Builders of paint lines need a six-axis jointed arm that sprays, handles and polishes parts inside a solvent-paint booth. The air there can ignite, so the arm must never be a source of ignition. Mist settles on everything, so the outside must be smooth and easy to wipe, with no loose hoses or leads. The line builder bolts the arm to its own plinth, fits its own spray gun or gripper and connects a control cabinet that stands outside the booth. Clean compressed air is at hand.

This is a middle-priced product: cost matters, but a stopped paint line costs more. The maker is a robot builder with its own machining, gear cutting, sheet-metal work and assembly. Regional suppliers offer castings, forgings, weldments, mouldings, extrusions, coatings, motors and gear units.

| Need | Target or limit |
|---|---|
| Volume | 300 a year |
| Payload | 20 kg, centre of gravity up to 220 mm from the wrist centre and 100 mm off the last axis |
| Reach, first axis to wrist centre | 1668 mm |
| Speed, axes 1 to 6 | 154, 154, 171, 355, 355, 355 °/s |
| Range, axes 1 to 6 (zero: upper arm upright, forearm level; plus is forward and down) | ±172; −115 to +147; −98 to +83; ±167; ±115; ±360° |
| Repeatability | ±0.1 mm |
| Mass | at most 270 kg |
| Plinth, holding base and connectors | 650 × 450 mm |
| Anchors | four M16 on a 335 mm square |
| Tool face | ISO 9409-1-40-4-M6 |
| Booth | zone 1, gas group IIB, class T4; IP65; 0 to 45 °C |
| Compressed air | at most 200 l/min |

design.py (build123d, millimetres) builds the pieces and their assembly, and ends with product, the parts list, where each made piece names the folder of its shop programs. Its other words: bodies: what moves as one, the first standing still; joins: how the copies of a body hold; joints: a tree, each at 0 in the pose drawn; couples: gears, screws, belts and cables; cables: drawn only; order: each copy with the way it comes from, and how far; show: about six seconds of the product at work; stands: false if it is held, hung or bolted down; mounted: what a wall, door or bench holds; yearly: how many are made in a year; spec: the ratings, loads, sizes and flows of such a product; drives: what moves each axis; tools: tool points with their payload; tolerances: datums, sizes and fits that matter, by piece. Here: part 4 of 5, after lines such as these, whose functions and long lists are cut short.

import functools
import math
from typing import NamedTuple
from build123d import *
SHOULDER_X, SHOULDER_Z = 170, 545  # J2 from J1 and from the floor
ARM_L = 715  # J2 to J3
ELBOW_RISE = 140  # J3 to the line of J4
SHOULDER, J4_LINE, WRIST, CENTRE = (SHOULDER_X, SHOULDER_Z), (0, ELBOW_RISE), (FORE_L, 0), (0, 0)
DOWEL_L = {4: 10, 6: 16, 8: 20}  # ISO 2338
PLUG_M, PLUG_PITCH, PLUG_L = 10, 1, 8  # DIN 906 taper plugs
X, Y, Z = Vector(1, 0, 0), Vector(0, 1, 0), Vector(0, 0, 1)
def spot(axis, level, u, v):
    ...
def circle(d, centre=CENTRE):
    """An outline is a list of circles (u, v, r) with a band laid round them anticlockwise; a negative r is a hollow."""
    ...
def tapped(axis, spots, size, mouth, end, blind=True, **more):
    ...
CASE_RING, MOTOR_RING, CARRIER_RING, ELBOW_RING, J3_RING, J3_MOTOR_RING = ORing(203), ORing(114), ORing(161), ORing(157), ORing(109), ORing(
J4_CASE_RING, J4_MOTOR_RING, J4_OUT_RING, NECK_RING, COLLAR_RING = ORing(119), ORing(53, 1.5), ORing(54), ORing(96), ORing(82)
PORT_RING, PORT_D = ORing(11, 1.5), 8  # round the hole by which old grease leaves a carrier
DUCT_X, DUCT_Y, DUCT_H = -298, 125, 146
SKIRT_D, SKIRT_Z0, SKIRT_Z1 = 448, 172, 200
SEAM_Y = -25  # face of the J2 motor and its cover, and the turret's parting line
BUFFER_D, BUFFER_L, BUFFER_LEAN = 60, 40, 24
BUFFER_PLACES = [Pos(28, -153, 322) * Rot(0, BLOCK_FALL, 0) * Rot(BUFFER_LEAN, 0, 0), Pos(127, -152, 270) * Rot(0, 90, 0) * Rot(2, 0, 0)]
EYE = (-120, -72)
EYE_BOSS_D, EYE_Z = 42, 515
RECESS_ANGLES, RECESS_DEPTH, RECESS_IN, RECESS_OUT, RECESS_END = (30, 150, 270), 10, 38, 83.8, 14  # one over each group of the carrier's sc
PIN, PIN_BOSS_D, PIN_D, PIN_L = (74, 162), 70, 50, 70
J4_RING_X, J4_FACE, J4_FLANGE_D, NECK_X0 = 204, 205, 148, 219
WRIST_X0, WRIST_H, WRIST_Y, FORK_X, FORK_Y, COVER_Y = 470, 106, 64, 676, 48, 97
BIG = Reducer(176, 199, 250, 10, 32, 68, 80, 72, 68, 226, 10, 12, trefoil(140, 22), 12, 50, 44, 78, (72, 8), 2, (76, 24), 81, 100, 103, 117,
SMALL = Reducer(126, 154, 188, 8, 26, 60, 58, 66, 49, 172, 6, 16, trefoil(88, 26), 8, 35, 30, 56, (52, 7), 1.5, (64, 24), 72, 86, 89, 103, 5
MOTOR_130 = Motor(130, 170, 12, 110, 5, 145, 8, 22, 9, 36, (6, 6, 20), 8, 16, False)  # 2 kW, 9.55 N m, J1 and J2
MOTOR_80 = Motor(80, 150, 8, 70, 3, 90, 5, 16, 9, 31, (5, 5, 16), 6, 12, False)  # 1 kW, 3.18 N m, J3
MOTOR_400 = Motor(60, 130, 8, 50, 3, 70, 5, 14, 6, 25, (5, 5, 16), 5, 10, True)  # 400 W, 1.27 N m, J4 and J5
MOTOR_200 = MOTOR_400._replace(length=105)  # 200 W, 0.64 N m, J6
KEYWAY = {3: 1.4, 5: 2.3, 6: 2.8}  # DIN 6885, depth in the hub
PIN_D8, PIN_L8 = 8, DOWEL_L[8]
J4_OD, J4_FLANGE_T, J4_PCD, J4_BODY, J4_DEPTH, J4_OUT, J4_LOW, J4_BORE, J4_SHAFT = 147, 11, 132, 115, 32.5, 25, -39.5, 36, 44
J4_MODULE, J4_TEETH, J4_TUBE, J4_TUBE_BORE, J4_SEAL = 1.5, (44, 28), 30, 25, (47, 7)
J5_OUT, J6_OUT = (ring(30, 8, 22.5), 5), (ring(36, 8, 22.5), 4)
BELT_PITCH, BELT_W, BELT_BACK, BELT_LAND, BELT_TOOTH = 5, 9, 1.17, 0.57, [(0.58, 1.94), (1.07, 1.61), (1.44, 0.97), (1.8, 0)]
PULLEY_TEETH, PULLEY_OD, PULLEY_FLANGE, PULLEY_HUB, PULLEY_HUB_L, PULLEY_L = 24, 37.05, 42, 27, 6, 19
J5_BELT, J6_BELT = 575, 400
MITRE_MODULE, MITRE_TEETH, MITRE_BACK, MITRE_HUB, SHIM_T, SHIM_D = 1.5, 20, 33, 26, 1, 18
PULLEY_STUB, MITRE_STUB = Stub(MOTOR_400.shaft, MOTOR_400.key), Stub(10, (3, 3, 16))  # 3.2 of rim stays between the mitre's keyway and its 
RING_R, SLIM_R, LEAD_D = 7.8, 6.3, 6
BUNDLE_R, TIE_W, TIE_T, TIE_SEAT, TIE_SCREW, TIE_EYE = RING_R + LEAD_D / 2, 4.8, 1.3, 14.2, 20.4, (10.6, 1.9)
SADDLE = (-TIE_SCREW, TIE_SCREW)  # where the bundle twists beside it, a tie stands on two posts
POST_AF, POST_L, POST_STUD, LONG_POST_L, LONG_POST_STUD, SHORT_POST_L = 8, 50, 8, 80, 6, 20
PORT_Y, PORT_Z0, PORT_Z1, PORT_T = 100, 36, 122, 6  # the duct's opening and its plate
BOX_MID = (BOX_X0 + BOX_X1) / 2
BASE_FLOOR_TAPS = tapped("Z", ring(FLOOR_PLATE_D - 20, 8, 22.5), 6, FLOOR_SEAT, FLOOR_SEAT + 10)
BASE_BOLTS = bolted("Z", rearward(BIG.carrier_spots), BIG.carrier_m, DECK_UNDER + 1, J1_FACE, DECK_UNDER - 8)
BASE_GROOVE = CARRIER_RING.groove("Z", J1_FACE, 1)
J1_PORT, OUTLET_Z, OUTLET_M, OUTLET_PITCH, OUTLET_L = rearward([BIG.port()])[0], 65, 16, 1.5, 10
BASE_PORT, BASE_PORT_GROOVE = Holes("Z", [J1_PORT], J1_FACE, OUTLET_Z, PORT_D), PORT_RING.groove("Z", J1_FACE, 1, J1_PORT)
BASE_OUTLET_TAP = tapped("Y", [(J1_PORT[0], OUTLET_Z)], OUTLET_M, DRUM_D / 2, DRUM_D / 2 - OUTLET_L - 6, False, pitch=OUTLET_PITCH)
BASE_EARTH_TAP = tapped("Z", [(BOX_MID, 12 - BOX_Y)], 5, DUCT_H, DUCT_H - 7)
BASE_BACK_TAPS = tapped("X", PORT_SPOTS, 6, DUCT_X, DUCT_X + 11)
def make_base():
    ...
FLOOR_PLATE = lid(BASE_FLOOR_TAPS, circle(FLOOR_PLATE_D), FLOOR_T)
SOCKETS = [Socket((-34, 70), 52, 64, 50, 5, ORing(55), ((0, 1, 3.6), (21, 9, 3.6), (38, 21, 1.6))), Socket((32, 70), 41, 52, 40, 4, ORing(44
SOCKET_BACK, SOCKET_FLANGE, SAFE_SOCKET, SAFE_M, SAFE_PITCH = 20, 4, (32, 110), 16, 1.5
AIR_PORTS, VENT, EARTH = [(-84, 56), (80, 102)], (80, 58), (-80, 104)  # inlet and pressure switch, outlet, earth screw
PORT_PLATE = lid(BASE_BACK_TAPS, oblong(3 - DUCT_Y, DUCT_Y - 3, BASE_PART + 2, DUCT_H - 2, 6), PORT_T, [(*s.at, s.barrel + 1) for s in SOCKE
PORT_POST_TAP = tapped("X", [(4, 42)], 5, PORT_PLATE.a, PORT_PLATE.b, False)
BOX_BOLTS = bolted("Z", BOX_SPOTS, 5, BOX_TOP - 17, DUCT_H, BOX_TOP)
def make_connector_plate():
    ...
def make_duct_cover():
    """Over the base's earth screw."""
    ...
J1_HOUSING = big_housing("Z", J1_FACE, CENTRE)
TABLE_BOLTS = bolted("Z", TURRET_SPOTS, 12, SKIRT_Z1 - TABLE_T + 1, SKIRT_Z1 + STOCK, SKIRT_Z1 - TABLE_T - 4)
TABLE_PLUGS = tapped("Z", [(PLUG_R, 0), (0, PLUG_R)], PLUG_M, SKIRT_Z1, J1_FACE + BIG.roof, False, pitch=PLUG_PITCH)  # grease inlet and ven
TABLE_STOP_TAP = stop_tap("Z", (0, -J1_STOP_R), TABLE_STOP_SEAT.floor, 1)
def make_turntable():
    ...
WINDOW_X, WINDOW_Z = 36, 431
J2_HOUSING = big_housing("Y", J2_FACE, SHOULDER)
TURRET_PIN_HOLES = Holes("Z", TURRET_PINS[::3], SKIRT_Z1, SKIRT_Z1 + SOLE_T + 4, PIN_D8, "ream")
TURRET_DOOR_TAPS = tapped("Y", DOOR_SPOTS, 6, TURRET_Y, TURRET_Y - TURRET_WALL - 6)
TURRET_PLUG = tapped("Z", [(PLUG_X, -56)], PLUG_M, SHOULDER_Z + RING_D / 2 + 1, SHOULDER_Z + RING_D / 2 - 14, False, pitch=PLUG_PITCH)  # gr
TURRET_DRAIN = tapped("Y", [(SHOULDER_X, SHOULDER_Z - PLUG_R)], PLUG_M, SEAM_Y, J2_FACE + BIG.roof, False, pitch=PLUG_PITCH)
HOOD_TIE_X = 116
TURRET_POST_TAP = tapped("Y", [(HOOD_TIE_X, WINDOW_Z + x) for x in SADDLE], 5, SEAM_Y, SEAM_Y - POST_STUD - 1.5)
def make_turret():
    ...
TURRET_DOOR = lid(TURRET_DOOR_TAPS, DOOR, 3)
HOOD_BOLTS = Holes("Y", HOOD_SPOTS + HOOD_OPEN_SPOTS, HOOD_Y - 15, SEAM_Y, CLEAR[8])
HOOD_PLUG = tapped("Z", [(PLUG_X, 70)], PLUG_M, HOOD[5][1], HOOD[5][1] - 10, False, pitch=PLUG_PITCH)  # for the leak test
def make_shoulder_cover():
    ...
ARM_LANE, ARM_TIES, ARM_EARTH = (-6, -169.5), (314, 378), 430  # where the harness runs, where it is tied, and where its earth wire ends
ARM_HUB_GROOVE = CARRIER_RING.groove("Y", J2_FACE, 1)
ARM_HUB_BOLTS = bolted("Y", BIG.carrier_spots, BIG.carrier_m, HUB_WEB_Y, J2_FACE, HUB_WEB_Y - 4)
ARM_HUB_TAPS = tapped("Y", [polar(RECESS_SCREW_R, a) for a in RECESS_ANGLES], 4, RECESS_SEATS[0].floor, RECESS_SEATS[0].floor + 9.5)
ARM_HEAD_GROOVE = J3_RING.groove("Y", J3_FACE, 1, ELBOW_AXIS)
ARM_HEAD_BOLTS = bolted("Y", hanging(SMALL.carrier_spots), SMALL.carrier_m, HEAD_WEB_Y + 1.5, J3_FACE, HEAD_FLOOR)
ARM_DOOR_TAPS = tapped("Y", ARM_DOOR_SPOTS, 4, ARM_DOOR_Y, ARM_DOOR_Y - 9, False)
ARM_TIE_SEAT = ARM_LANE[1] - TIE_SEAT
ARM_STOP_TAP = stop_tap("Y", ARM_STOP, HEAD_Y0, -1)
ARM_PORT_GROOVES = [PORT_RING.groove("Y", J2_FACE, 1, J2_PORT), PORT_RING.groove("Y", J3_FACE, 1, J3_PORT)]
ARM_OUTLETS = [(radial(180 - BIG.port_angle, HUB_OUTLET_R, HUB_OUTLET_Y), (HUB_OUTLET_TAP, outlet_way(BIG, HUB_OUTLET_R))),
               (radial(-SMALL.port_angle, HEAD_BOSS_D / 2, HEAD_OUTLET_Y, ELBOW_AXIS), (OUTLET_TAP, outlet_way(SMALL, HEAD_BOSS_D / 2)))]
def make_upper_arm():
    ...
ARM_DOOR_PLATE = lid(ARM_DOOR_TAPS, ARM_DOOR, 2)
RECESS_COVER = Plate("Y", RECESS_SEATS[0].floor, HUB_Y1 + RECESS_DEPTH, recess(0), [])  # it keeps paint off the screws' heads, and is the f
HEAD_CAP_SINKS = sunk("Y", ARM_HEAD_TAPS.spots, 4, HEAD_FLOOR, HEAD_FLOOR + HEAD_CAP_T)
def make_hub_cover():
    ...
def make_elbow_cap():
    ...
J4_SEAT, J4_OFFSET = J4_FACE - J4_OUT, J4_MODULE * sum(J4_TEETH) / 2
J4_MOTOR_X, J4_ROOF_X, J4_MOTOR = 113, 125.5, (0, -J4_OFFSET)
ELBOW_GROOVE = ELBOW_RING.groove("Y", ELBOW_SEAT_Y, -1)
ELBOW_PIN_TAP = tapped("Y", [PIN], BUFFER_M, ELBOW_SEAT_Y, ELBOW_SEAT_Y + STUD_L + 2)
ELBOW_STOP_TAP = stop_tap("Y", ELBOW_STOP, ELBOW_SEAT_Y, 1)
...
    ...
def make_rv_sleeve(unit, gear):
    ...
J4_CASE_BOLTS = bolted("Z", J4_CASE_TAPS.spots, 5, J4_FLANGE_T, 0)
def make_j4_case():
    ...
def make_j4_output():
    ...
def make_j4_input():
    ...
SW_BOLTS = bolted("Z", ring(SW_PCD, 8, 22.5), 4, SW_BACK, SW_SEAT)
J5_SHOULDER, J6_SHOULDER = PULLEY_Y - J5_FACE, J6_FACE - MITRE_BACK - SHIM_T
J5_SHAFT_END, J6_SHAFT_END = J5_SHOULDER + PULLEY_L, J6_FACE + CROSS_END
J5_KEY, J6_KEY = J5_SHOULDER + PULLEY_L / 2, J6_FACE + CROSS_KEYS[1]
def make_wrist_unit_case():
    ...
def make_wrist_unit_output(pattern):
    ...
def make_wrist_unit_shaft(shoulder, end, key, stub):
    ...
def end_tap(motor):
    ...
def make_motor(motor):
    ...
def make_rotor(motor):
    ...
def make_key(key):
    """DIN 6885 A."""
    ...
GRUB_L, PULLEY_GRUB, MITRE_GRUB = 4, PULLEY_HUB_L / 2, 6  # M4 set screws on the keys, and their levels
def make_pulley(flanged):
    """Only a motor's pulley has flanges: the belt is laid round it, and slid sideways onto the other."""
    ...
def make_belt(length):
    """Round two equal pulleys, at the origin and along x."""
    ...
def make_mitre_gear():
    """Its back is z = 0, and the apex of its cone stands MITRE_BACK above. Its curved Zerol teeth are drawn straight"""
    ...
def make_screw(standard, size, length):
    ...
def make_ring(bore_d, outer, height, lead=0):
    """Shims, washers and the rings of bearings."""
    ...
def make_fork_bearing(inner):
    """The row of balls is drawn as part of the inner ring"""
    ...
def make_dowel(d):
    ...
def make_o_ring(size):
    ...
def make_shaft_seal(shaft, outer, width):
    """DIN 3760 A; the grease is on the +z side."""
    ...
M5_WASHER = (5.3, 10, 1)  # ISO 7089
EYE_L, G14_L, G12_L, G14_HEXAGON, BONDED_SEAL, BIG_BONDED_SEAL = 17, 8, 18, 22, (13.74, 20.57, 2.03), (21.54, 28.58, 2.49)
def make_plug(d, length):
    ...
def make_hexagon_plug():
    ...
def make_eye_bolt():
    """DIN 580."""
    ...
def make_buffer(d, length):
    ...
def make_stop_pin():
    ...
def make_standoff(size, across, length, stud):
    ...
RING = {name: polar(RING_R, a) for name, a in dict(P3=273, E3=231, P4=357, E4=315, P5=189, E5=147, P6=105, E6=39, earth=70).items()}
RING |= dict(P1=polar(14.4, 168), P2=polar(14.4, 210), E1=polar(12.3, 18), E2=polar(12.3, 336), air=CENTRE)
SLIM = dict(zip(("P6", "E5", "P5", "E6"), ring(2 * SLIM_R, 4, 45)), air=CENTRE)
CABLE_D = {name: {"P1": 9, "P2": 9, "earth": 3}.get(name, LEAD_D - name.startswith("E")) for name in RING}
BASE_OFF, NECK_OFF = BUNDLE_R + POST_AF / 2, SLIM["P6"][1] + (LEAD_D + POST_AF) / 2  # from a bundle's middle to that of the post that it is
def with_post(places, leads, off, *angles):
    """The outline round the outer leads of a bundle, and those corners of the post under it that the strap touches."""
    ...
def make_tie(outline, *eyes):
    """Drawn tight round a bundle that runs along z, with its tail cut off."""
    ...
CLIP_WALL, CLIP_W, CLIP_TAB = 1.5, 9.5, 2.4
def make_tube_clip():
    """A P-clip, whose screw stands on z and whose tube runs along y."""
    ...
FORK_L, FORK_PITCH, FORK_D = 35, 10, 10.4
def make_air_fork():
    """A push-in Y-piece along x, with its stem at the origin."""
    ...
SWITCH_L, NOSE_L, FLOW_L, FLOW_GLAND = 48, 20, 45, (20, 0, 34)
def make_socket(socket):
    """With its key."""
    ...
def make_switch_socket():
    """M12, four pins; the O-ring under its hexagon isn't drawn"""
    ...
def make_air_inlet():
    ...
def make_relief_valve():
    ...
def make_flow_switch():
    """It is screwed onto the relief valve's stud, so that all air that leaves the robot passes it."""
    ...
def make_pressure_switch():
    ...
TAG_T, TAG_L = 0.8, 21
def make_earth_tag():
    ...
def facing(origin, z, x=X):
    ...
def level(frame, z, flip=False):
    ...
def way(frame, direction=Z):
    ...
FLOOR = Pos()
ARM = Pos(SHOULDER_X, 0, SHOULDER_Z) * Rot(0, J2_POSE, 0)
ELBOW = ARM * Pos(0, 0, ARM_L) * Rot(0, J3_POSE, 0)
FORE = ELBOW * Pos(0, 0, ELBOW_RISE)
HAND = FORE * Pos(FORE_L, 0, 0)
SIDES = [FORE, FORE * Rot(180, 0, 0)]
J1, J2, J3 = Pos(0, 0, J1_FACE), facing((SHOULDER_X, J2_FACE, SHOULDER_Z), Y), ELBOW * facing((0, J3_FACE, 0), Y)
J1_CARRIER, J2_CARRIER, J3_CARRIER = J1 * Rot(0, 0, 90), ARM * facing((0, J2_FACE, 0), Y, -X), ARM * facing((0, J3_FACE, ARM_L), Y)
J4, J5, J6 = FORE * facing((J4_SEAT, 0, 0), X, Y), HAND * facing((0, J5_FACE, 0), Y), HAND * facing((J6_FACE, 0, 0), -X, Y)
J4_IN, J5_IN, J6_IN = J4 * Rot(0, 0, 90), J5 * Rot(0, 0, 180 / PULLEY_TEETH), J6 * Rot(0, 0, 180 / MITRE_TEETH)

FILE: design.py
J1_ROTOR, J2_ROTOR, J3_ROTOR = (joint * Pos(-unit.offset(), 0, unit.motor) * Rot(0, 0, 180 / unit.teeth[1]) for joint, unit in ((J1, BIG), (J2, BIG), (J3, SMALL)))
M1, M2, M3 = (joint * Pos(-unit.offset(), 0, unit.motor) * Rot(0, 0, turn) for joint, unit, turn in ((J1, BIG, 0), (J2, BIG, 0), (J3, SMALL, -90)))
M4, M5, M6 = FORE * facing((J4_MOTOR_X, *J4_MOTOR), -X, -Y), FORE * facing((J5_MOTOR_X, WRIST_Y, 0), -Y), FORE * facing((J6_MOTOR_X, -WRIST_Y, 0), Y)
J4_ROTOR, M6_CASE = M4 * Rot(0, 0, 180 / J4_TEETH[1]), M6 * Rot(0, 0, -90)
CROSS = HAND * facing((0, 0, 0), Y)
J1_GEAR, J2_GEAR, J3_GEAR, J4_WHEEL = level(J1, BIG.gear_to, True), level(J2, BIG.gear_to, True), level(J3, SMALL.gear_to, True), level(J4_IN, J4_LOW - J4_GEAR.bolts.end)
PULLEYS = [level(M5, -MOTOR_400.shoulder, True), level(J5_IN, J5_SHOULDER), level(M6, -MOTOR_200.shoulder, True), level(CROSS, -PULLEY_Y, True)]
MITRES = [level(CROSS, -MITRE_BACK), level(J6_IN, J6_SHOULDER + SHIM_T)]
BELT_Y = PULLEY_Y + (PULLEY_HUB_L + PULLEY_L) / 2
on_plate = lambda s: facing((PORT_PLATE.b, *s), -X, Y)
SOCKET_PLACES, SOCKET_END = [on_plate(s.at) for s in SOCKETS], PORT_PLATE.b + SOCKET_BACK
AIR_SEATS = [on_plate(AIR_PORTS[0]), facing((PORT_PLATE.a, *AIR_PORTS[1]), X, Y)]
INLET, SWITCH = (level(seat, BONDED_SEAL[2]) for seat in AIR_SEATS)
VALVE, FLOW_SWITCH = level(on_plate(VENT), BIG_BONDED_SEAL[2]), facing((PORT_PLATE.a, *VENT), X, Z)
TAGS = [facing((PORT_PLATE.a, *EARTH), X, Y), facing((*BASE_EARTH_TAP.spots[0], DUCT_H), Z, Y), ARM * facing((ARM_LANE[0] + TIE_SCREW, ARM_TIE_SEAT, ARM_EARTH), Y, -Z)]
BASE_POST, NECK_POST = facing((PORT_PLATE.a, *PORT_POST_TAP.spots[0]), X, Y), FORE * facing((NECK_LUG_X, NECK_LUG_Y, 0), X, Z)
POSTS = [*TURRET_POST_TAP.places(), *(ELBOW * place for place in CASE_POST_TAP.places())]
HOOD_LANE, ELBOW_LANE = SEAM_Y + POST_L + M5_WASHER[2] + TIE_SEAT, CASE_Y1 + POST_L + M5_WASHER[2] + TIE_SEAT
BASE_TIE, NECK_TIE = BASE_POST * Pos(0, BASE_OFF, LONG_POST_L - 8), NECK_POST * Pos(0, NECK_OFF, SHORT_POST_L - 8)
EYE_TIES = [ARM * Pos(*ARM_LANE, z) for z in ARM_TIES]
SADDLE_TIES = [facing((HOOD_TIE_X, HOOD_LANE, WINDOW_Z), -X, Z), ELBOW * facing((0, ELBOW_LANE, CASE_TIE_Z), -Z, -X)]
CLIPS = [FORE * facing((CLIP_X, side * WRIST_Y, CLIP_Z - CLIP_ARM), side * Y, Z) for side in (1, -1)]
SLOT_Z = 36.5  # the way over and under the wrist's motors
AIR_FORK = FORE * Pos(J5_MOTOR_X - 28, 0, SLOT_Z)
STOP_BLOCK_PLACE = level(J4, J4_FLANGE_T)
STOP_PINS = [TABLE_STOP_TAP.places()[0], ARM * ARM_STOP_TAP.places()[0], ELBOW * ELBOW_STOP_TAP.places()[0]]
PLATE_WASHERS = [[FORE * place for place in taps.places(side * (WRIST_Y + MOTOR_PLATE_T))] for taps, side in zip(WRIST_PLATE_TAPS, (1, -1))]


def key_on(frame, z, stub=PULLEY_STUB):
    return frame * Pos(stub.shaft / 2 + KEYWAY[stub.key[0]] - 0.3 - stub.key[1], 0, z) * Rot(0, 90, 0)


def pinion_on(rotor, motor):
    return level(rotor, -motor.shaft_l - 1)


def washer_on(rotor, motor):
    return level(rotor, -motor.shaft_l - 1, True)


def in_groove(groove):
    return Location(Plane(spot(groove.axis, (groove.top + groove.floor) / 2, *groove.outline[0][:2]), z_dir=spot(groove.axis, 1, 0, 0)))


def dowel_in(carrier, unit):
    return carrier * Pos(*unit.pin())


def case_dowel(joint, unit):
    return joint * Pos(*unit.case_pin(), unit.seat)


def dowels(d, middles):
    return [level(middle, -DOWEL_L[d] / 2) * make_dowel(d) for middle in middles]


def liners_in(carrier, unit):
    return [level(carrier, -TUBE_FLANGE_T), level(carrier, unit.motor + TUBE_END, True)]


def at(frame, holes, seat=None):
    return [frame * place for place in holes.places(seat)]


BIG_KEYS = [key_on(rotor, MOTOR_130.key_level(), MOTOR_130) for rotor in (J1_ROTOR, J2_ROTOR)]
SMALL_KEYS = [key_on(J3_ROTOR, MOTOR_80.key_level(), MOTOR_80), *(key_on(rotor, MOTOR_400.key_level()) for rotor in (J4_ROTOR, M5, M6)), key_on(J5_IN, J5_KEY), key_on(CROSS, CROSS_KEYS[0])]
MITRE_KEYS = [key_on(CROSS, CROSS_KEYS[1], MITRE_STUB), key_on(J6_IN, J6_KEY, MITRE_STUB)]
DOWELS = [dowel_in(J1_CARRIER, BIG), dowel_in(J2_CARRIER, BIG), dowel_in(J3_CARRIER, SMALL), *(Pos(*s, SKIRT_Z1) for s in TURRET_PIN_HOLES.spots), case_dowel(J1, BIG), case_dowel(J2, BIG),
          *at(FORE, J4_STOP_DOWEL, NECK_X0 - 1 - PIN_L8 / 2)]
MIDDLE_DOWELS = [case_dowel(J3, SMALL), *at(FORE, J4_OUT_DOWEL), *at(FORE, J4_NECK_DOWEL), *at(FORE, COLLAR_DOWEL)]
SMALL_DOWELS = [*at(HAND, TILT_DOWEL), *at(HAND, TOOL_DOWEL, J6_FACE), *at(HAND, WRIST_CAP_PIN)]
SHAFT_BEARINGS = [level(CROSS, TRUNNION_Y0), level(CROSS, TRUNNION_Y1 - SMALL_BEARING[2])]
PLUGS = [*TABLE_PLUGS.places(), *TURRET_DRAIN.places(), *at(ELBOW, CASE_PLUGS), *at(FORE, J4_PLUGS), *(ARM * place for place, holes in ARM_OUTLETS), *at(FORE, J4_OUTLET_TAP)]
HEXAGON_PLUGS = [*TURRET_PLUG.places(TURRET_PLUG.mouth - 1.5), *HOOD_PLUG.places()]


class Screws(NamedTuple):
    """A set of screws that go in together, and the body that carries them."""
    body: str
    size: int
    length: int
    places: list
    standard: str = "ISO4762"

    def fitted(self):
        return [place * make_screw(self.standard, self.size, self.length) for place in self.places]


def big_joint_screws(name, carrier_body, carrier, joint, gear, motor, rotor):
    return {f"{name} case screw": Screws("turret", BIG.case_m, 30, at(joint, BIG.case_bolts())), f"{name} tube screw": Screws(carrier_body, 4, 12, at(carrier, tube_bolts(BIG))),
            f"{name} gear screw": Screws(f"{name} gear", 5, 30, at(gear, BIG_GEAR.bolts)), f"{name} motor screw": Screws("turret", MOTOR_130.screw, 25, at(motor, MOTOR_130.bolts())),
            f"{name} pinion screw": end_screw(name, rotor, MOTOR_130, 25)}


def end_screw(name, rotor, motor, length):
    return Screws(f"{name} rotor", motor.end_screw, length, [level(washer_on(rotor, motor), WASHERS[motor.end_screw][1])], "ISO10642")


def grub(body, hub, z, stub=PULLEY_STUB):
    return Screws(body, 4, GRUB_L, [hub * facing((stub.key_top() + GRUB_L, 0, z), X, Y)], "ISO4026")


def tie_screws(body, *ties, eyes=(TIE_SCREW,)):
    return Screws(body, 5, 10, [tie * facing((x, TIE_EYE[1] - TIE_SEAT, 0), Y) for tie in ties for x in eyes])


SCREWS = {
    "Floor screw": Screws("base", 6, 10, at(FLOOR, BASE_FLOOR_TAPS, FLOOR_PLATE.b)),
    "Connector plate screw": Screws("base", 6, 14, at(FLOOR, BASE_BACK_TAPS, PORT_PLATE.b)),
    **{f"{name} socket screw": Screws("base", s.screw, SOCKET_FLANGE + PORT_T, at(place, s.bolts())) for name, s, place in zip(("Power", "Signal"), SOCKETS, SOCKET_PLACES)},
    **{f"{name} earth screw": Screws(body, 5, length, [level(tag, TAG_T)]) for name, body, length, tag in zip(("Plate", "Base", "Arm"), ("base", "base", "upper arm"), (6, 6, 8), TAGS)},
    "Duct cover screw": Screws("base", 5, 20, at(FLOOR, BOX_BOLTS)),
    "J1 carrier screw": Screws("base", BIG.carrier_m, 35, at(FLOOR, BASE_BOLTS)),
    **big_joint_screws("J1", "base", J1_CARRIER, J1, J1_GEAR, M1, J1_ROTOR),
    "Turret screw": Screws("turret", 12, 35, at(FLOOR, TABLE_BOLTS)),
    "Turret door screw": Screws("turret", 6, 12, at(FLOOR, TURRET_DOOR_TAPS, TURRET_DOOR.b)),
    "Shoulder cover screw": Screws("turret", 8, 140, at(FLOOR, HOOD_BOLTS)),
    **big_joint_screws("J2", "upper arm", J2_CARRIER, J2, J2_GEAR, M2, J2_ROTOR),
    "J2 carrier screw": Screws("upper arm", BIG.carrier_m, 35, at(ARM, ARM_HUB_BOLTS)),
    "J3 carrier screw": Screws("upper arm", SMALL.carrier_m, 25, at(ARM, ARM_HEAD_BOLTS)),
    "J3 tube screw": Screws("upper arm", 4, 12, at(J3_CARRIER, tube_bolts(SMALL))),
    "Hub cover screw": Screws("upper arm", 4, 12, at(ARM, ARM_HUB_TAPS, RECESS_COVER.b), "ISO10642"),
    "Elbow cap screw": Screws("upper arm", 4, 12, at(ARM, HEAD_CAP_SINKS), "ISO10642"),
    "Arm door screw": Screws("upper arm", 4, 10, at(ARM, ARM_DOOR_TAPS, ARM_DOOR_PLATE.b), "ISO7380"),
    "J3 case screw": Screws("elbow", SMALL.case_m, 25, at(J3, SMALL.case_bolts())),
    "J3 gear screw": Screws("J3 gear", 4, 20, at(J3_GEAR, SMALL_GEAR.bolts)),
    "Gear case screw": Screws("elbow", 5, 50, at(ELBOW, CASE_BOLTS)),
    "J3 motor screw": Screws("elbow", MOTOR_80.screw, 16, at(M3, MOTOR_80.bolts())),
    "J3 pinion screw": end_screw("J3", J3_ROTOR, MOTOR_80, 20),
    "Elbow cover screw": Screws("elbow", 5, 40, at(ELBOW, FAR_SCREWS[-1])),
    "Rear cover screw": Screws("elbow", 5, 16, at(ELBOW, REAR_BOLTS)),
    "J4 housing screw": Screws("elbow", 5, 30, at(FORE, J4_BOLTS)),
    "J4 case screw": Screws("elbow", 5, 20, at(J4, J4_CASE_BOLTS._replace(spots=[s for s in J4_CASE_BOLTS.spots if s not in BLOCK_SPOTS]))),
    "Stop block screw": Screws("elbow", 5, 25, at(STOP_BLOCK_PLACE, BLOCK_SINKS), "ISO10642"),
    "J4 gear screw": Screws("J4 gear", 4, 12, at(J4_WHEEL, J4_GEAR.bolts)),
    "J4 motor screw": Screws("elbow", MOTOR_400.screw, 16, at(M4, MOTOR_400.bolts())),
    "J4 pinion screw": end_screw("J4", J4_ROTOR, MOTOR_400, 16),
    "J4 output screw": Screws("forearm", 5, 16, at(FORE, J4_FLANGE_BOLTS)),
    "Zero block screw": Screws("forearm", 4, 30, at(FORE, ZERO_BLOCK_BOLTS)),
    "J4 tube screw": Screws("forearm", 4, 16, at(FORE, J4_TUBE_BOLTS)),
    "Neck screw": Screws("forearm", 8, 25, at(FORE, NECK_FLANGE_BOLTS)),
    "Collar screw": Screws("forearm", 6, 30, at(FORE, NECK_BOLTS)),
    "J5 motor screw": Screws("forearm", MOTOR_400.screw, 14, at(M5, MOTOR_400.bolts())),
    "J6 motor screw": Screws("forearm", MOTOR_200.screw, 14, at(M6, MOTOR_200.bolts())),
    "J5 plate screw": Screws("forearm", 5, 16, [level(place, M5_WASHER[2]) for place in PLATE_WASHERS[0]]),
    "J6 plate screw": Screws("forearm", 5, 16, [level(place, M5_WASHER[2]) for place in PLATE_WASHERS[1]]),
    "J5 case screw": Screws("forearm", 4, 16, at(J5, SW_BOLTS)),
    "Bearing plate screw": Screws("forearm", 4, 10, at(FORE, WRIST_CLAMP_TAPS, BEARING_PLATE.b)),
    **{f"{name} clip screw": Screws("forearm", 4, 8, [level(clip, CLIP_TAB)]) for name, clip in zip(("Left", "Right"), CLIPS)},
    "Left cover screw": Screws("forearm", 4, 25, at(SIDES[0], COVER_SCREWS[-1])),
    "Right cover screw": Screws("forearm", 4, 25, at(SIDES[1], COVER_SCREWS[-1])),
    "J5 output screw": Screws("wrist", 5, 12, at(HAND, TILT_BOLTS)),
    "Trunnion screw": Screws("wrist", 4, 30, at(HAND, TRUNNION_BOLTS)),
    "Wrist cap screw": Screws("wrist", 4, 30, at(HAND, WRIST_CAP_BOLTS)),
    "Gear lid screw": Screws("wrist", 3, 10, at(HAND, TILT_LID_TAPS, GEAR_LID.b)),
    "Tool flange screw": Screws("flange", 4, 12, at(HAND, TOOL_BOLTS)),
    "Turret tie screw": tie_screws("turret", SADDLE_TIES[0], eyes=SADDLE),
    "Arm tie screw": tie_screws("upper arm", *EYE_TIES),
    "Elbow tie screw": tie_screws("elbow", SADDLE_TIES[1], eyes=SADDLE),
    "J5 motor set screw": grub("J5 rotor", PULLEYS[0], PULLEY_GRUB),
    "J5 input set screw": grub("J5 input", PULLEYS[1], PULLEY_GRUB),
    "J6 motor set screw": grub("J6 rotor", PULLEYS[2], PULLEY_GRUB),
    "Cross pulley set screw": grub("cross shaft", PULLEYS[3], PULLEY_GRUB),
    "Cross gear set screw": grub("cross shaft", MITRES[0], MITRE_GRUB, MITRE_STUB),
    "J6 input set screw": grub("J6 input", MITRES[1], MITRE_GRUB, MITRE_STUB),
}


# ---------------------------------------------------------------- harness
# Stations of its middle line: body, frame, point, heading, and the direction in which the bundle is wide.
TWIST_Y, UPRIGHT_Y, HEAD_LANE, BEND, HEAD_BEND = -16, -76, -144.3, 36, 26
HARNESS = [
    ("base", BASE_TIE, (0, 0, -2), Z, X), ("base", BASE_TIE, (0, 0, 8), Z, X), ("base", FLOOR, (-170, 0, 46), X, Y), ("base", FLOOR, (-42, 0, 46), X, Y), ("base", FLOOR, (0, 0, 88), Z, Y),
    ("turret", FLOOR, (0, 0, SKIRT_Z1 + 8), Z, Y),  # J1 leaves here
    ("turret", FLOOR, (WINDOW_X, UPRIGHT_Y, WINDOW_Z - 40), Z, X), ("turret", FLOOR, (WINDOW_X, UPRIGHT_Y + 40, WINDOW_Z), Y, X),
    ("turret", FLOOR, (WINDOW_X, TWIST_Y, WINDOW_Z), Y, X),  # J2 leaves here
    ("turret", FLOOR, (WINDOW_X + 55, HOOD_LANE, WINDOW_Z), X, -Y), ("turret", FLOOR, (SHOULDER_X - 50, HOOD_LANE, WINDOW_Z), X, -Y), ("turret", FLOOR, (SHOULDER_X, HOOD_LANE, WINDOW_Z + 50), Z, -Y),
    ("turret", FLOOR, (SHOULDER_X, HOOD_LANE, SHOULDER_Z - 55), Z, -Y), ("turret", FLOOR, (SHOULDER_X, TWIST_Y, SHOULDER_Z), -Y, -Z),
    ("upper arm", ARM, (0, ARM_LANE[1] + BEND, 0), -Y, -Z), ("upper arm", ARM, (0, ARM_LANE[1], BEND), Z, -Y), ("upper arm", ARM, (*ARM_LANE, ARM_TIES[0] - 100), Z, -Y),
    ("upper arm", ARM, (*ARM_LANE, ARM_TIES[1] + 4), Z, -Y),  # the earth wire leaves here
    ("upper arm", ARM, (*ARM_LANE, 460), Z, -Y), ("upper arm", ARM, (0, HEAD_LANE - 9, 600), Vector(0, 0.28, 0.96), Vector(0, -0.96, 0.28)),
    ("upper arm", ARM, (0, HEAD_LANE, 652), Z, -Y), ("upper arm", ARM, (0, HEAD_LANE, ARM_L + 1.5 - HEAD_BEND), Z, -Y), ("upper arm", ARM, (0, HEAD_LANE + HEAD_BEND, ARM_L + 1.5), Y, Z),
    ("elbow", ELBOW, (0, -10, 0), Y, Z),  # J3 leaves here
    ("elbow", ELBOW, (0, ELBOW_LANE, CASE_TIE_Z - 3), Z, -Y), ("elbow", ELBOW, (0, ELBOW_LANE, CASE_TIE_Z + 3), Z, -Y),  # J4 leaves here, and the rest makes a slack loop in the barrel's tail
    ("elbow", ELBOW, (0, ELBOW_LANE, ELBOW_RISE - 45), Z, -Y), ("elbow", ELBOW, (-45, ELBOW_LANE, ELBOW_RISE), -X, -Y), ("elbow", ELBOW, (-70, ELBOW_LANE, ELBOW_RISE), -X, -Y),
    ("elbow", ELBOW, (-98, ELBOW_LANE - 28, ELBOW_RISE), -Y, X), ("elbow", ELBOW, (-70, ELBOW_LANE - 56, ELBOW_RISE), X, Y), ("elbow", ELBOW, (J4_TUBE_X0 - 10, 0, ELBOW_RISE), X, Y),
    ("forearm", FORE, (J4_TUBE_X1 + 10, 0, 0), X, Y), ("forearm", FORE, (NECK_LUG_X - 45, 0, 0), X, Y), ("forearm", NECK_TIE, (0, 0, 3), Z, -Y),
]
AT_J1, AT_J2, AT_EARTH, AT_J3, AT_J4, AT_WRIST = 5, 8, 17, 23, 25, len(HARNESS) - 1


def station(body, frame, point, heading):
    return [body, (frame * Pos(point)).position, way(frame, heading.normalized())]


def strand(name, last):
    """One cable's place in the bundle, up to a station."""
    return [station(body, frame, Vector(point) + across * wide + heading.cross(across) * high, heading)
            for k, (body, frame, point, heading, across) in enumerate(HARNESS[:last + 1]) for wide, high in [(SLIM if k > AT_J4 else RING)[name]]]


def at_socket(k, y, z, heading=X):
    return [station("base", FLOOR, (SOCKET_END, SOCKETS[k].at[0] + y, SOCKETS[k].at[1] + z), heading)]


def into_plug(body, frame, motor, k):
    mouth, heading = motor.plugs()[k]
    return [station(body, frame, mouth, Vector(heading))]


def lane(body, frame, *stops):
    return [station(body, frame, point, Vector(heading)) for point, heading in stops]


def round_j1_motor(k, x, z):
    return lane("turret", FLOOR, ((x, 40, z), Y), ((x - 32, 76, z), -X)) + into_plug("turret", M1, MOTOR_130, k)


def to_j5_motor(k, z):
    return lane("forearm", FORE, ((J5_MOTOR_X - 42, -24, z), -Y), ((J5_MOTOR_X - 42, -53, z), -Y), ((J5_MOTOR_X - 24, -71, z), X)) + into_plug("forearm", M5, MOTOR_400, k)


def to_j6_motor(k, y):
    x = J6_MOTOR_X + MOTOR_200.plugs()[k][0][1]
    return lane("forearm", FORE, ((J5_MOTOR_X - 30, y, -SLOT_Z), X), ((J5_MOTOR_X + 15, y, -SLOT_Z), X), ((x - 19, y - 5, -SLOT_Z), X), ((x, 27, -SLOT_Z), Y), ((x, 46, -18), Z)) + into_plug("forearm", M6_CASE, MOTOR_200, k)


def to_j4_motor(k, *bend):
    return lane("elbow", ELBOW, bend) + into_plug("elbow", M4, MOTOR_400, k)


def to_clip(side, x, y):
    """A branch of the air tube leaves the motors' room at x, runs forward under a cover at y, and blows into its nose."""
    clip = side * (WRIST_Y + LEAD_D / 2 + CLIP_WALL + 0.1)
    return [station("forearm", AIR_FORK, (along, side * FORK_PITCH / 2, 0), X) for along in (FORK_L / 2 + 1, FORK_L)] + lane(
        "forearm", FORE, ((x - 19, side * FORK_PITCH / 2, SLOT_Z), X), ((x, side * 24, SLOT_Z), side * Y), ((x, side * (y - 19), SLOT_Z - 1), side * Y), ((x + 19, side * y, CLIP_Z), X),
        ((CLIP_X - 40, side * y, CLIP_Z), X), ((CLIP_X - 5, clip, CLIP_Z), X), ((CLIP_X + 20, clip, CLIP_Z), X))


def thin_lead(finish, *stations):
    return {"d": CABLE_D["earth"], "finish": f"{finish} plastic", "through": sum(stations, [])}


POWER, SIGNAL = 0, 1
# for each motor's power cable (P) and encoder cable (E): its last station, and the way on to its plug
LEADS = {
    "P1": (AT_J1, round_j1_motor(1, -22, 246)), "E1": (AT_J1, round_j1_motor(0, -14, 262)),
    "P2": (AT_J2, into_plug("turret", M2, MOTOR_130, 1)), "E2": (AT_J2, into_plug("turret", M2, MOTOR_130, 0)),
    "P3": (AT_J3, into_plug("elbow", M3, MOTOR_80, 0)), "E3": (AT_J3, into_plug("elbow", M3, MOTOR_80, 1)),
    "P4": (AT_J4, to_j4_motor(1, (-22, 21, 88), (-0.2, -0.8, 0.4))), "E4": (AT_J4, to_j4_motor(0, (-20, 24, 76), (-0.4, -0.9, 0.2))),
    "P5": (AT_WRIST, to_j5_motor(0, -8)), "E5": (AT_WRIST, to_j5_motor(1, 8)),
    "P6": (AT_WRIST, to_j6_motor(0, 13)), "E6": (AT_WRIST, to_j6_motor(1, 6)),
}
tag_end = lambda k, body: [station(body, TAGS[k], (TAG_L, 0, 2.4), X)]
to_switch_socket = lambda dy: [station("base", on_plate(SAFE_SOCKET), (dy, 0, -G14_L), Z)]

CABLES = [
    *[{"d": CABLE_D[name], "finish": ("orange rubber", "green rubber")[k], "through": at_socket(k, RING[name][0] * 0.8 + (16, -2)[k], RING[name][1] * 1.3 - 4) + strand(name, last) + end}
      for name, (last, end) in LEADS.items() for k in ["PE".index(name[0])]],
    *[{"d": LEAD_D, "finish": "blue plastic", "through": tube} for tube in (
        [station("base", INLET, (0, 0, -NOSE_L), -Z)] + lane("base", FLOOR, ((-262, -58, 46), Y), ((-256, -24, 44), Y)) + strand("air", AT_WRIST) + lane("forearm", AIR_FORK, ((0, 0, 0), X), ((FORK_L / 2 - 1, 0, 0), X)), to_clip(1, J6_MOTOR_X - 24, 70), to_clip(-1, J5_MOTOR_X + 27, 82))],
    thin_lead("green", tag_end(0, "base"), lane("base", FLOOR, ((-278, -42, 108), X), ((-268, -40, 97), -Z)), at_socket(POWER, -6, 15, -X)),
    thin_lead("green", tag_end(1, "base"), lane("base", FLOOR, ((BOX_MID, -62, 150), Y), ((BOX_MID, -50, 138), -Z), ((BOX_MID, -32, 104), -Z)), at_socket(POWER, 2, 16, -X)),
    thin_lead("green", at_socket(POWER, 10, 12), strand("earth", AT_EARTH), [station("upper arm", TAGS[2], (TAG_L, 0, 2.4), -X)]),
    thin_lead("black", [station("base", SWITCH, (0, 0, SWITCH_L), Z)], lane("base", FLOOR, ((-230, 58, 106), -Y), ((-250, 34, 110), -X)), to_switch_socket(2)),
    thin_lead("black", [station("base", FLOW_SWITCH, FLOW_GLAND, X)], lane("base", FLOOR, ((-262, 66, 91), -Y), ((-258, 46, 98), (0, -1, 0.4)), ((-274, 30, 108), -X)), to_switch_socket(-2)),
]


if __name__ == "__main__":
    wrist_gasket, wrist_cover, motor_plate, big_tube, big_gear, big_pinion = make_wrist_gasket(), make_wrist_cover(), make_motor_plate(), make_big_tube(), make_big_gear(), make_big_pinion()
    big_case, big_carrier, big_sleeve = make_rv_case(BIG), make_rv_carrier(BIG), make_rv_sleeve(BIG, BIG_GEAR)
    big_motor, big_rotor, small_motor, small_rotor = make_motor(MOTOR_130), make_rotor(MOTOR_130), make_motor(MOTOR_400), make_rotor(MOTOR_400)
    motor_pulley, plain_pulley, mitre_gear, big_washer, eye_tie = make_pulley(True), make_pulley(False), make_mitre_gear(), make_big_washer(), make_tie(circle(2 * BUNDLE_R), TIE_SCREW)
    big_liner, small_liner, j4_liner, tube_clip, earth_tag, hub_cover = make_big_liner(), make_small_liner(), make_j4_liner(), make_tube_clip(), make_earth_tag(), make_hub_cover()
    assembly = Compound(children=[
        FLOOR * make_base(),  # Base-1
        FLOOR * make_floor_gasket(),  # Floor gasket-1
        FLOOR * make_floor_plate(),  # Floor plate-1
        FLOOR * make_connector_gasket(),  # Connector gasket-1
        FLOOR * make_connector_plate(),  # Connector plate-1
        FLOOR * make_duct_gasket(),  # Duct gasket-1
        FLOOR * make_duct_cover(),  # Duct cover-1
        FLOOR * make_turntable(),  # Turntable-1
        FLOOR * make_turret(),  # Turret-1
        FLOOR * make_turret_gasket(),  # Turret gasket-1
        FLOOR * make_turret_door(),  # Turret door-1
        FLOOR * make_shoulder_gasket(),  # Shoulder gasket-1
        FLOOR * make_shoulder_cover(),  # Shoulder cover-1
        ARM * make_upper_arm(),  # Upper arm-1
        *[ARM * Rot(0, -angle, 0) * hub_cover for angle in RECESS_ANGLES],  # Hub cover
        ARM * make_elbow_cap(),  # Elbow cap-1
        ARM * make_head_gasket(),  # Head gasket-1
        ARM * make_arm_gasket(),  # Arm gasket-1
        ARM * make_arm_door(),  # Arm door-1
        ELBOW * make_elbow_housing(),  # Elbow housing-1
        ELBOW * make_gear_case(),  # Gear case-1
        ELBOW * make_elbow_gasket(),  # Elbow gasket-1
        ELBOW * make_elbow_cover(),  # Elbow cover-1
        ELBOW * make_rear_gasket(),  # Rear gasket-1
        ELBOW * make_rear_cover(),  # Rear cover-1
        FORE * make_j4_housing(),  # J4 housing-1
        FORE * make_j4_flange(),  # J4 flange-1
        FORE * make_zero_block(),  # Zero block-1
        FORE * make_j4_tube(),  # J4 tube-1
        FORE * make_neck(),  # Neck-1
        FORE * make_wrist_box(),  # Wrist box-1
        FORE * make_bearing_plate(),  # Bearing plate-1
        STOP_BLOCK_PLACE * make_stop_block(),  # Stop block-1
        HAND * make_tilting_body(),  # Tilting body-1
        HAND * make_trunnion(),  # Trunnion-1
        HAND * make_cross_shaft(),  # Cross shaft-1
        HAND * make_wrist_cap(),  # Wrist cap-1
        HAND * make_lid_gasket(),  # Lid gasket-1
        HAND * make_gear_lid(),  # Gear lid-1
        HAND * make_tool_flange(),  # Tool flange-1
        *[place * wrist_gasket for place in SIDES],  # Wrist gasket
        *[place * wrist_cover for place in SIDES],  # Wrist cover
        *[place * motor_plate for place in (level(M5, 0, True), level(M6, 0, True))],  # Motor plate
        *[place * big_tube for place in (J1_CARRIER, J2_CARRIER)],  # Big tube
        J3_CARRIER * make_small_tube(),  # Small tube-1
        *[place * big_liner for carrier in (J1_CARRIER, J2_CARRIER) for place in liners_in(carrier, BIG)],  # Big liner
        *[place * small_liner for place in liners_in(J3_CARRIER, SMALL)],  # Small liner
        *[place * j4_liner for place in (level(J4, J4_TUBE_X0 - J4_SEAT), level(J4, J4_TUBE_X1 - J4_SEAT, True))],  # J4 liner
        *[place * big_gear for place in (J1_GEAR, J2_GEAR)],  # Big gear
        J3_GEAR * make_small_gear(),  # Small gear-1
        J4_WHEEL * make_j4_gear(),  # J4 gear-1
        *[place * big_pinion for place in (pinion_on(J1_ROTOR, MOTOR_130), pinion_on(J2_ROTOR, MOTOR_130))],  # Big pinion
        pinion_on(J3_ROTOR, MOTOR_80) * make_small_pinion(),  # Small pinion-1
        pinion_on(J4_ROTOR, MOTOR_400) * make_j4_pinion(),  # J4 pinion-1
        *[place * big_case for place in (J1, J2)],  # Big reducer case
        *[place * big_carrier for place in (J1_CARRIER, J2_CARRIER)],  # Big reducer carrier
        *[place * big_sleeve for place in (J1, J2)],  # Big reducer input
        J3 * make_rv_case(SMALL),  # J3 reducer case-1
        J3_CARRIER * make_rv_carrier(SMALL),  # J3 reducer carrier-1
        J3 * make_rv_sleeve(SMALL, SMALL_GEAR),  # J3 reducer input-1
        J4 * make_j4_case(),  # J4 reducer case-1
        J4 * make_j4_output(),  # J4 reducer output-1
        J4_IN * make_j4_input(),  # J4 reducer input-1
        J5 * make_wrist_unit_case(),  # J5 reducer case-1
        J5 * make_wrist_unit_output(J5_OUT),  # J5 reducer output-1
        J5_IN * make_wrist_unit_shaft(J5_SHOULDER, J5_SHAFT_END, J5_KEY, PULLEY_STUB),  # J5 reducer input-1
        J6 * make_wrist_unit_case(),  # J6 reducer case-1
        J6 * make_wrist_unit_output(J6_OUT),  # J6 reducer output-1
        J6_IN * make_wrist_unit_shaft(J6_SHOULDER, J6_SHAFT_END, J6_KEY, MITRE_STUB),  # J6 reducer input-1
        *[place * big_motor for place in (M1, M2)],  # Big motor
        *[place * big_rotor for place in (J1_ROTOR, J2_ROTOR)],  # Big rotor
        M3 * make_motor(MOTOR_80),  # J3 motor-1
        J3_ROTOR * make_rotor(MOTOR_80),  # J3 rotor-1
        *[place * small_motor for place in (M4, M5)],  # Small motor
        *[place * small_rotor for place in (J4_ROTOR, M5)],  # Small rotor
        M6_CASE * make_motor(MOTOR_200),  # J6 motor-1
        M6 * make_rotor(MOTOR_200),  # J6 rotor-1
        *[place * make_key(MOTOR_130.key) for place in BIG_KEYS],  # Big key
        *[place * make_key(MOTOR_400.key) for place in SMALL_KEYS],  # Small key
        *[place * make_key(MITRE_STUB.key) for place in MITRE_KEYS],  # Mitre key
        *[place * big_washer for place in (washer_on(J1_ROTOR, MOTOR_130), washer_on(J2_ROTOR, MOTOR_130))],  # Big washer
        washer_on(J3_ROTOR, MOTOR_80) * make_j3_washer(),  # J3 washer-1
        washer_on(J4_ROTOR, MOTOR_400) * make_j4_washer(),  # J4 washer-1
        *[place * make_ring(*M5_WASHER) for side in PLATE_WASHERS for place in side],  # Plate washer
        *[place * make_ring(*M5_WASHER) for place in POSTS],  # Post washer
        *[place * motor_pulley for place in PULLEYS[::2]],  # Motor pulley
        *[place * plain_pulley for place in PULLEYS[1::2]],  # Driven pulley
        level(M5, WRIST_Y - BELT_Y) * make_belt(J5_BELT),  # J5 belt-1
        level(M6, WRIST_Y - BELT_Y) * make_belt(J6_BELT),  # J6 belt-1
        *[place * mitre_gear for place in MITRES],  # Mitre gear
        *[place * make_ring(MITRE_STUB.shaft + 0.1, SHIM_D, SHIM_T) for place in [level(gear, -SHIM_T) for gear in MITRES]],  # Shim
        level(CROSS, BEARING_Y - BIG_BEARING[2]) * make_fork_bearing(False),  # Fork bearing outer-1
        level(CROSS, BEARING_Y - BIG_BEARING[2]) * make_fork_bearing(True),  # Fork bearing inner-1
        SHAFT_BEARINGS[0] * make_ring(19.6, SMALL_BEARING[1], SMALL_BEARING[2], 0.3),  # Sealed bearing outer-1
        SHAFT_BEARINGS[0] * make_ring(SMALL_BEARING[0], 19.2, SMALL_BEARING[2]),  # Sealed bearing inner-1
        SHAFT_BEARINGS[1] * make_ring(19.6, SMALL_BEARING[1], SMALL_BEARING[2], 0.3),  # Shaft bearing outer-1
        SHAFT_BEARINGS[1] * make_ring(SMALL_BEARING[0], 19.2, SMALL_BEARING[2]),  # Shaft bearing inner-1
        level(CROSS, BEARING_Y + WRIST_SEAL.lead + FORK_SEAL[2], True) * make_shaft_seal(*FORK_SEAL),  # Fork seal-1
        level(CROSS, CROSS_SEAL_Y - CROSS_SEAL[2]) * make_shaft_seal(*CROSS_SEAL),  # Cross seal-1
        *[place * make_shaft_seal(BIG.tube, *BIG.seal) for place in [level(joint, BIG.motor - 0.5, True) for joint in (J1, J2)]],  # Big seal
        level(J3, SMALL.motor - 0.5, True) * make_shaft_seal(SMALL.tube, *SMALL.seal),  # J3 seal-1
        level(J4, J4_MOTOR_X - J4_SEAT + 0.5) * make_shaft_seal(J4_TUBE, *J4_SEAL),  # J4 seal-1
        *[place * make_o_ring(CASE_RING) for place in (in_groove(J1_HOUSING.ring), in_groove(J2_HOUSING.ring))],  # Case O-ring
        *[place * make_o_ring(MOTOR_RING) for place in (in_groove(J1_HOUSING.motor_ring), in_groove(J2_HOUSING.motor_ring))],  # Motor O-ring
        *[place * make_o_ring(CARRIER_RING) for place in (in_groove(BASE_GROOVE), ARM * in_groove(ARM_HUB_GROOVE))],  # Carrier O-ring
        *[place * make_o_ring(J3_RING) for place in (ARM * in_groove(ARM_HEAD_GROOVE), ELBOW * in_groove(CASE_GROOVE))],  # J3 O-ring
        ELBOW * in_groove(ELBOW_GROOVE) * make_o_ring(ELBOW_RING),  # Elbow O-ring-1
        ELBOW * in_groove(CASE_MOTOR_GROOVE) * make_o_ring(J3_MOTOR_RING),  # J3 motor O-ring-1
        FORE * in_groove(J4_CASE_GROOVE) * make_o_ring(J4_CASE_RING),  # J4 case O-ring-1
        FORE * in_groove(J4_MOTOR_GROOVE) * make_o_ring(J4_MOTOR_RING),  # J4 motor O-ring-1
        FORE * in_groove(J4_FLANGE_GROOVE) * make_o_ring(J4_OUT_RING),  # J4 output O-ring-1
        FORE * in_groove(NECK_GROOVE) * make_o_ring(NECK_RING),  # Neck O-ring-1
        FORE * in_groove(WRIST_GROOVE) * make_o_ring(COLLAR_RING),  # Collar O-ring-1
        *[place * make_o_ring(PORT_RING) for place in (in_groove(BASE_PORT_GROOVE), *(ARM * in_groove(groove) for groove in ARM_PORT_GROOVES))],  # Port O-ring
        SOCKET_PLACES[0] * in_groove(SOCKETS[0].groove()) * make_o_ring(SOCKETS[0].seal),  # Power O-ring-1
        SOCKET_PLACES[1] * in_groove(SOCKETS[1].groove()) * make_o_ring(SOCKETS[1].seal),  # Signal O-ring-1
        *[place * make_ring(*BONDED_SEAL) for place in AIR_SEATS],  # Bonded seal
        on_plate(VENT) * make_ring(*BIG_BONDED_SEAL),  # Valve seal-1
        *dowels(8, DOWELS),  # Dowel
        *dowels(6, MIDDLE_DOWELS),  # Middle dowel
        *dowels(4, SMALL_DOWELS),  # Small dowel
        *[place * make_plug(PLUG_M, PLUG_L) for place in PLUGS],  # Plug
        BASE_OUTLET_TAP.places()[0] * make_plug(OUTLET_M, OUTLET_L),  # Base plug-1
        *[place * make_hexagon_plug() for place in HEXAGON_PLUGS],  # Hexagon plug
        Pos(*EYE, EYE_Z) * make_eye_bolt(),  # Eye bolt-1
        *[place * make_buffer(BUFFER_D, BUFFER_L) for place in BUFFER_PLACES],  # Turret buffer
        ELBOW * ELBOW_PIN_TAP.places()[0] * make_buffer(PIN_D, PIN_L),  # Elbow buffer-1
        *[place * make_stop_pin() for place in STOP_PINS],  # Stop pin
        BASE_POST * make_standoff(5, POST_AF, LONG_POST_L, LONG_POST_STUD),  # Long post-1
        *[level(place, M5_WASHER[2]) * make_standoff(5, POST_AF, POST_L, POST_STUD) for place in POSTS],  # Post
        NECK_POST * make_standoff(5, POST_AF, SHORT_POST_L, POST_STUD),  # Short post-1
        BASE_TIE * make_tie(with_post(RING, "E2 E1 P6 P1 P2", BASE_OFF, 240, 300)),  # Base tie-1
        *[place * eye_tie for place in EYE_TIES],  # Eye tie
        *[place * make_tie(circle(2 * BUNDLE_R), *SADDLE) for place in SADDLE_TIES],  # Saddle tie
        NECK_TIE * make_tie(with_post({name: (v, -u) for name, (u, v) in SLIM.items()}, "P6 E5 P5 E6", NECK_OFF, 180, 240, 300, 0)),  # Neck tie-1
        *[place * tube_clip for place in CLIPS],  # Tube clip
        AIR_FORK * make_air_fork(),  # Air fork-1
        SOCKET_PLACES[0] * make_socket(SOCKETS[0]),  # Power socket-1
        SOCKET_PLACES[1] * make_socket(SOCKETS[1]),  # Signal socket-1
        on_plate(SAFE_SOCKET) * make_switch_socket(),  # Switch socket-1
        INLET * make_air_inlet(),  # Air inlet-1
        VALVE * make_relief_valve(),  # Relief valve-1
        FLOW_SWITCH * make_flow_switch(),  # Flow switch-1
        SWITCH * make_pressure_switch(),  # Pressure switch-1
        *[place * earth_tag for place in TAGS],  # Earth tag
        *SCREWS["Floor screw"].fitted(),  # Floor screw
        *SCREWS["Connector plate screw"].fitted(),  # Connector plate screw
        *SCREWS["Power socket screw"].fitted(),  # Power socket screw
        *SCREWS["Signal socket screw"].fitted(),  # Signal socket screw
        *SCREWS["Plate earth screw"].fitted(),  # Plate earth screw
        *SCREWS["Base earth screw"].fitted(),  # Base earth screw
        *SCREWS["Arm earth screw"].fitted(),  # Arm earth screw
        *SCREWS["Duct cover screw"].fitted(),  # Duct cover screw
        *SCREWS["J1 carrier screw"].fitted(),  # J1 carrier screw
        *SCREWS["J1 case screw"].fitted(),  # J1 case screw
        *SCREWS["J1 tube screw"].fitted(),  # J1 tube screw
        *SCREWS["J1 gear screw"].fitted(),  # J1 gear screw
        *SCREWS["J1 motor screw"].fitted(),  # J1 motor screw
        *SCREWS["J1 pinion screw"].fitted(),  # J1 pinion screw
        *SCREWS["Turret screw"].fitted(),  # Turret screw
        *SCREWS["Turret door screw"].fitted(),  # Turret door screw
        *SCREWS["Shoulder cover screw"].fitted(),  # Shoulder cover screw
        *SCREWS["J2 case screw"].fitted(),  # J2 case screw
        *SCREWS["J2 tube screw"].fitted(),  # J2 tube screw
        *SCREWS["J2 gear screw"].fitted(),  # J2 gear screw
        *SCREWS["J2 motor screw"].fitted(),  # J2 motor screw
        *SCREWS["J2 pinion screw"].fitted(),  # J2 pinion screw
        *SCREWS["J2 carrier screw"].fitted(),  # J2 carrier screw
        *SCREWS["J3 carrier screw"].fitted(),  # J3 carrier screw
        *SCREWS["J3 tube screw"].fitted(),  # J3 tube screw
        *SCREWS["Hub cover screw"].fitted(),  # Hub cover screw
        *SCREWS["Elbow cap screw"].fitted(),  # Elbow cap screw
        *SCREWS["Arm door screw"].fitted(),  # Arm door screw
        *SCREWS["J3 case screw"].fitted(),  # J3 case screw
        *SCREWS["J3 gear screw"].fitted(),  # J3 gear screw
        *SCREWS["Gear case screw"].fitted(),  # Gear case screw
        *SCREWS["J3 motor screw"].fitted(),  # J3 motor screw
        *SCREWS["J3 pinion screw"].fitted(),  # J3 pinion screw
        *SCREWS["Elbow cover screw"].fitted(),  # Elbow cover screw
        *SCREWS["Rear cover screw"].fitted(),  # Rear cover screw
        *SCREWS["J4 housing screw"].fitted(),  # J4 housing screw
        *SCREWS["J4 case screw"].fitted(),  # J4 case screw
        *SCREWS["Stop block screw"].fitted(),  # Stop block screw
        *SCREWS["J4 gear screw"].fitted(),  # J4 gear screw
        *SCREWS["J4 motor screw"].fitted(),  # J4 motor screw
        *SCREWS["J4 pinion screw"].fitted(),  # J4 pinion screw
        *SCREWS["J4 output screw"].fitted(),  # J4 output screw
        *SCREWS["Zero block screw"].fitted(),  # Zero block screw
        *SCREWS["J4 tube screw"].fitted(),  # J4 tube screw
        *SCREWS["Neck screw"].fitted(),  # Neck screw
        *SCREWS["Collar screw"].fitted(),  # Collar screw
        *SCREWS["J5 motor screw"].fitted(),  # J5 motor screw
        *SCREWS["J6 motor screw"].fitted(),  # J6 motor screw
        *SCREWS["J5 plate screw"].fitted(),  # J5 plate screw
        *SCREWS["J6 plate screw"].fitted(),  # J6 plate screw
        *SCREWS["J5 case screw"].fitted(),  # J5 case screw
        *SCREWS["Bearing plate screw"].fitted(),  # Bearing plate screw
        *SCREWS["Left clip screw"].fitted(),  # Left clip screw
        *SCREWS["Right clip screw"].fitted(),  # Right clip screw
        *SCREWS["Left cover screw"].fitted(),  # Left cover screw
        *SCREWS["Right cover screw"].fitted(),  # Right cover screw
        *SCREWS["J5 output screw"].fitted(),  # J5 output screw
        *SCREWS["Trunnion screw"].fitted(),  # Trunnion screw
        *SCREWS["Wrist cap screw"].fitted(),  # Wrist cap screw
        *SCREWS["Gear lid screw"].fitted(),  # Gear lid screw
        *SCREWS["Tool flange screw"].fitted(),  # Tool flange screw
        *SCREWS["Turret tie screw"].fitted(),  # Turret tie screw
        *SCREWS["Arm tie screw"].fitted(),  # Arm tie screw
        *SCREWS["Elbow tie screw"].fitted(),  # Elbow tie screw
        *SCREWS["J5 motor set screw"].fitted(),  # J5 motor set screw
        *SCREWS["J5 input set screw"].fitted(),  # J5 input set screw
        *SCREWS["J6 motor set screw"].fitted(),  # J6 motor set screw
        *SCREWS["Cross pulley set screw"].fitted(),  # Cross pulley set screw
        *SCREWS["Cross gear set screw"].fitted(),  # Cross gear set screw
        *SCREWS["J6 input set screw"].fitted(),  # J6 input set screw
    ])


# ---------------------------------------------------------------- product
ORANGE = "#f0601e paint"
IRON, CAST_AL, BAR_AL, C45, GEAR_STEEL, PLATE, RUBBER = "ductile iron", "aluminium A356", "aluminium 6061-T6", "steel C45", "case-hardening steel 16MnCr5", "mild steel S235", "rubber FKM"


def names(text):
    """Copies by name; the first of its kind needs no number."""
    return [name if name.rpartition("-")[2].isdigit() else name + "-1" for name in text.split(", ")]


def copies(name, count):
    return [f"{name}-{k + 1}" for k in range(count)]


def made(text, material, finish):
    return {name: {"folder": name.lower().replace(" ", "_"), "material": material, "finish": finish} for name in text.split(", ")}


def bought(name, material, finish, grams, *threads, **more):
    return {"bought": name, "material": material, "finish": finish, "grams": grams, **({"threads": sum(threads, [])} if threads else {}), **more}


def stud(d, length, pitch=0):
    return tapped("Z", [CENTRE], d, 0, -length, pitch=pitch).threads(male=True)


def grub_thread(z, hub, stub):
    return tapped("X", [(0, z)], 4, stub.key_top() + 0.3, hub / 2).threads()


def rv_reducer(prefix, name, unit, gear, grams):
    return {f"{prefix} reducer case": bought(name, "alloy steel", ORANGE, grams[0], *[SMALL_BACK_TAPS.threads()] * (unit is SMALL)),
            f"{prefix} reducer carrier": bought(name, "alloy steel", "bright steel", grams[1], *(taps.threads() for taps in carrier_taps(unit))),
            f"{prefix} reducer input": bought(name, "alloy steel", "bright steel", grams[2], sleeve_taps(unit, gear).threads())}


def strain_wave(prefix, name, grams, output, shaft=()):
    return {f"{prefix} reducer case": bought(name, "alloy steel", "grey steel", grams[0]), f"{prefix} reducer output": bought(name, "bearing steel", "bright steel", grams[1], output.threads()),
            f"{prefix} reducer input": bought(name, "alloy steel", "bright steel", grams[2], *(taps.threads() for taps in shaft))}


def servo(prefix, rating, motor, grams):
    name = f"AC servo motor 220 V, {rating}, three times that torque in a start, with shaft seal, 24 V brake, battery-free multi-turn absolute encoder and thermal protector"
    return {f"{prefix} motor": bought(name, "aluminium", "black paint", 0.78 * grams), f"{prefix} rotor": bought(name, "steel", "bright steel", 0.22 * grams, end_tap(motor).threads())}


def shaft_seal(shaft, outer, width, grams):
    return bought(f"rotary shaft seal {shaft} x {outer} x {width}, type A, FKM", RUBBER, "black rubber", grams)


def bearing(prefix, name, grams):
    return {f"{prefix} bearing {ring}": bought(f"deep groove ball bearing {name}, sealed", "bearing steel", "ground steel", g) for ring, g in zip(("outer", "inner"), grams)}


def pulley(flanges, grams):
    return bought(f"timing pulley HTD 5M, 24 teeth, 9 mm belt, {flanges}, bore 14, keyway", "aluminium 6061", "aluminium", grams, grub_thread(PULLEY_GRUB, PULLEY_HUB, PULLEY_STUB))


def belt(length):
    return bought(f"timing belt round-tooth 5 mm, {BELT_W} wide, endless, {length} long, {length // BELT_PITCH} teeth, antistatic to ISO 9563", "rubber", "black rubber", round(0.03 * length), flexible=True)


def o_rings(**sizes):
    return {f"{name.replace('_', ' ')} O-ring": {"bought": f"ORING {size.bore}x{size.cord}"} for name, size in sizes.items()}


def spacer_bolt(size, length, stud_l, material, grams):
    return bought(f"hexagon spacer bolt M{size} x {length}, stud {stud_l}, {material}", material, material, grams, stud(size, stud_l), tapped("Z", [CENTRE], size, length, length - 2 * size).threads())


def cable_tie(eye=""):
    return bought(f"nylon cable tie{eye}, {TIE_W} wide, 200 long, 220 N", "pa66", "natural white nylon", 1.5)


def put(text, direction=Z, travel=60):
    return {"put": names(text) if isinstance(text, str) else text, "from": direction, "travel": travel}


def fit(group, direction, travel):
    return put(["@" + group], direction, travel)


def screw_in(name):
    screws = SCREWS[name]
    return put(copies(name, len(screws.places)), way(screws.places[0]), screws.length + 5)

def closed(text, direction, screws, travel=40):
    """A gasket, its cover and their screws."""
    return [*(put(name, direction, travel) for name in text.split(", ")), screw_in(screws)]


def tied(text):
    return {"put": names(text), "in_place": "tied"}


def geared_motor(axis, rotor, motor, key, pinion, washer):
    out = way(rotor, -Z)
    return {"group": f"{axis} drive", "steps": [put(motor), put(key, way(rotor, X), 10), put(pinion, out, 40), put(washer, out, 10), screw_in(f"{axis} pinion screw")]}


def belted_motor(axis, frame, motor, plate, key, pulley):
    out = way(frame, -Z)
    return {"group": f"{axis} drive", "steps": [put(motor), put(plate, out, 40), screw_in(f"{axis} motor screw"), put(key, way(frame, X), 10), put(pulley, out, 30), screw_in(f"{axis} motor set screw")]}


def belted(axis, side, washers):
    """With the motor slid toward the wrist, the belt is laid round its pulley and slid onto the plain one; the motor is drawn back and clamped."""
    return [{"put": [f"{axis} belt-1"], "in_place": "wound"}, put(washers, side, 10), screw_in(f"{axis} plate screw")]
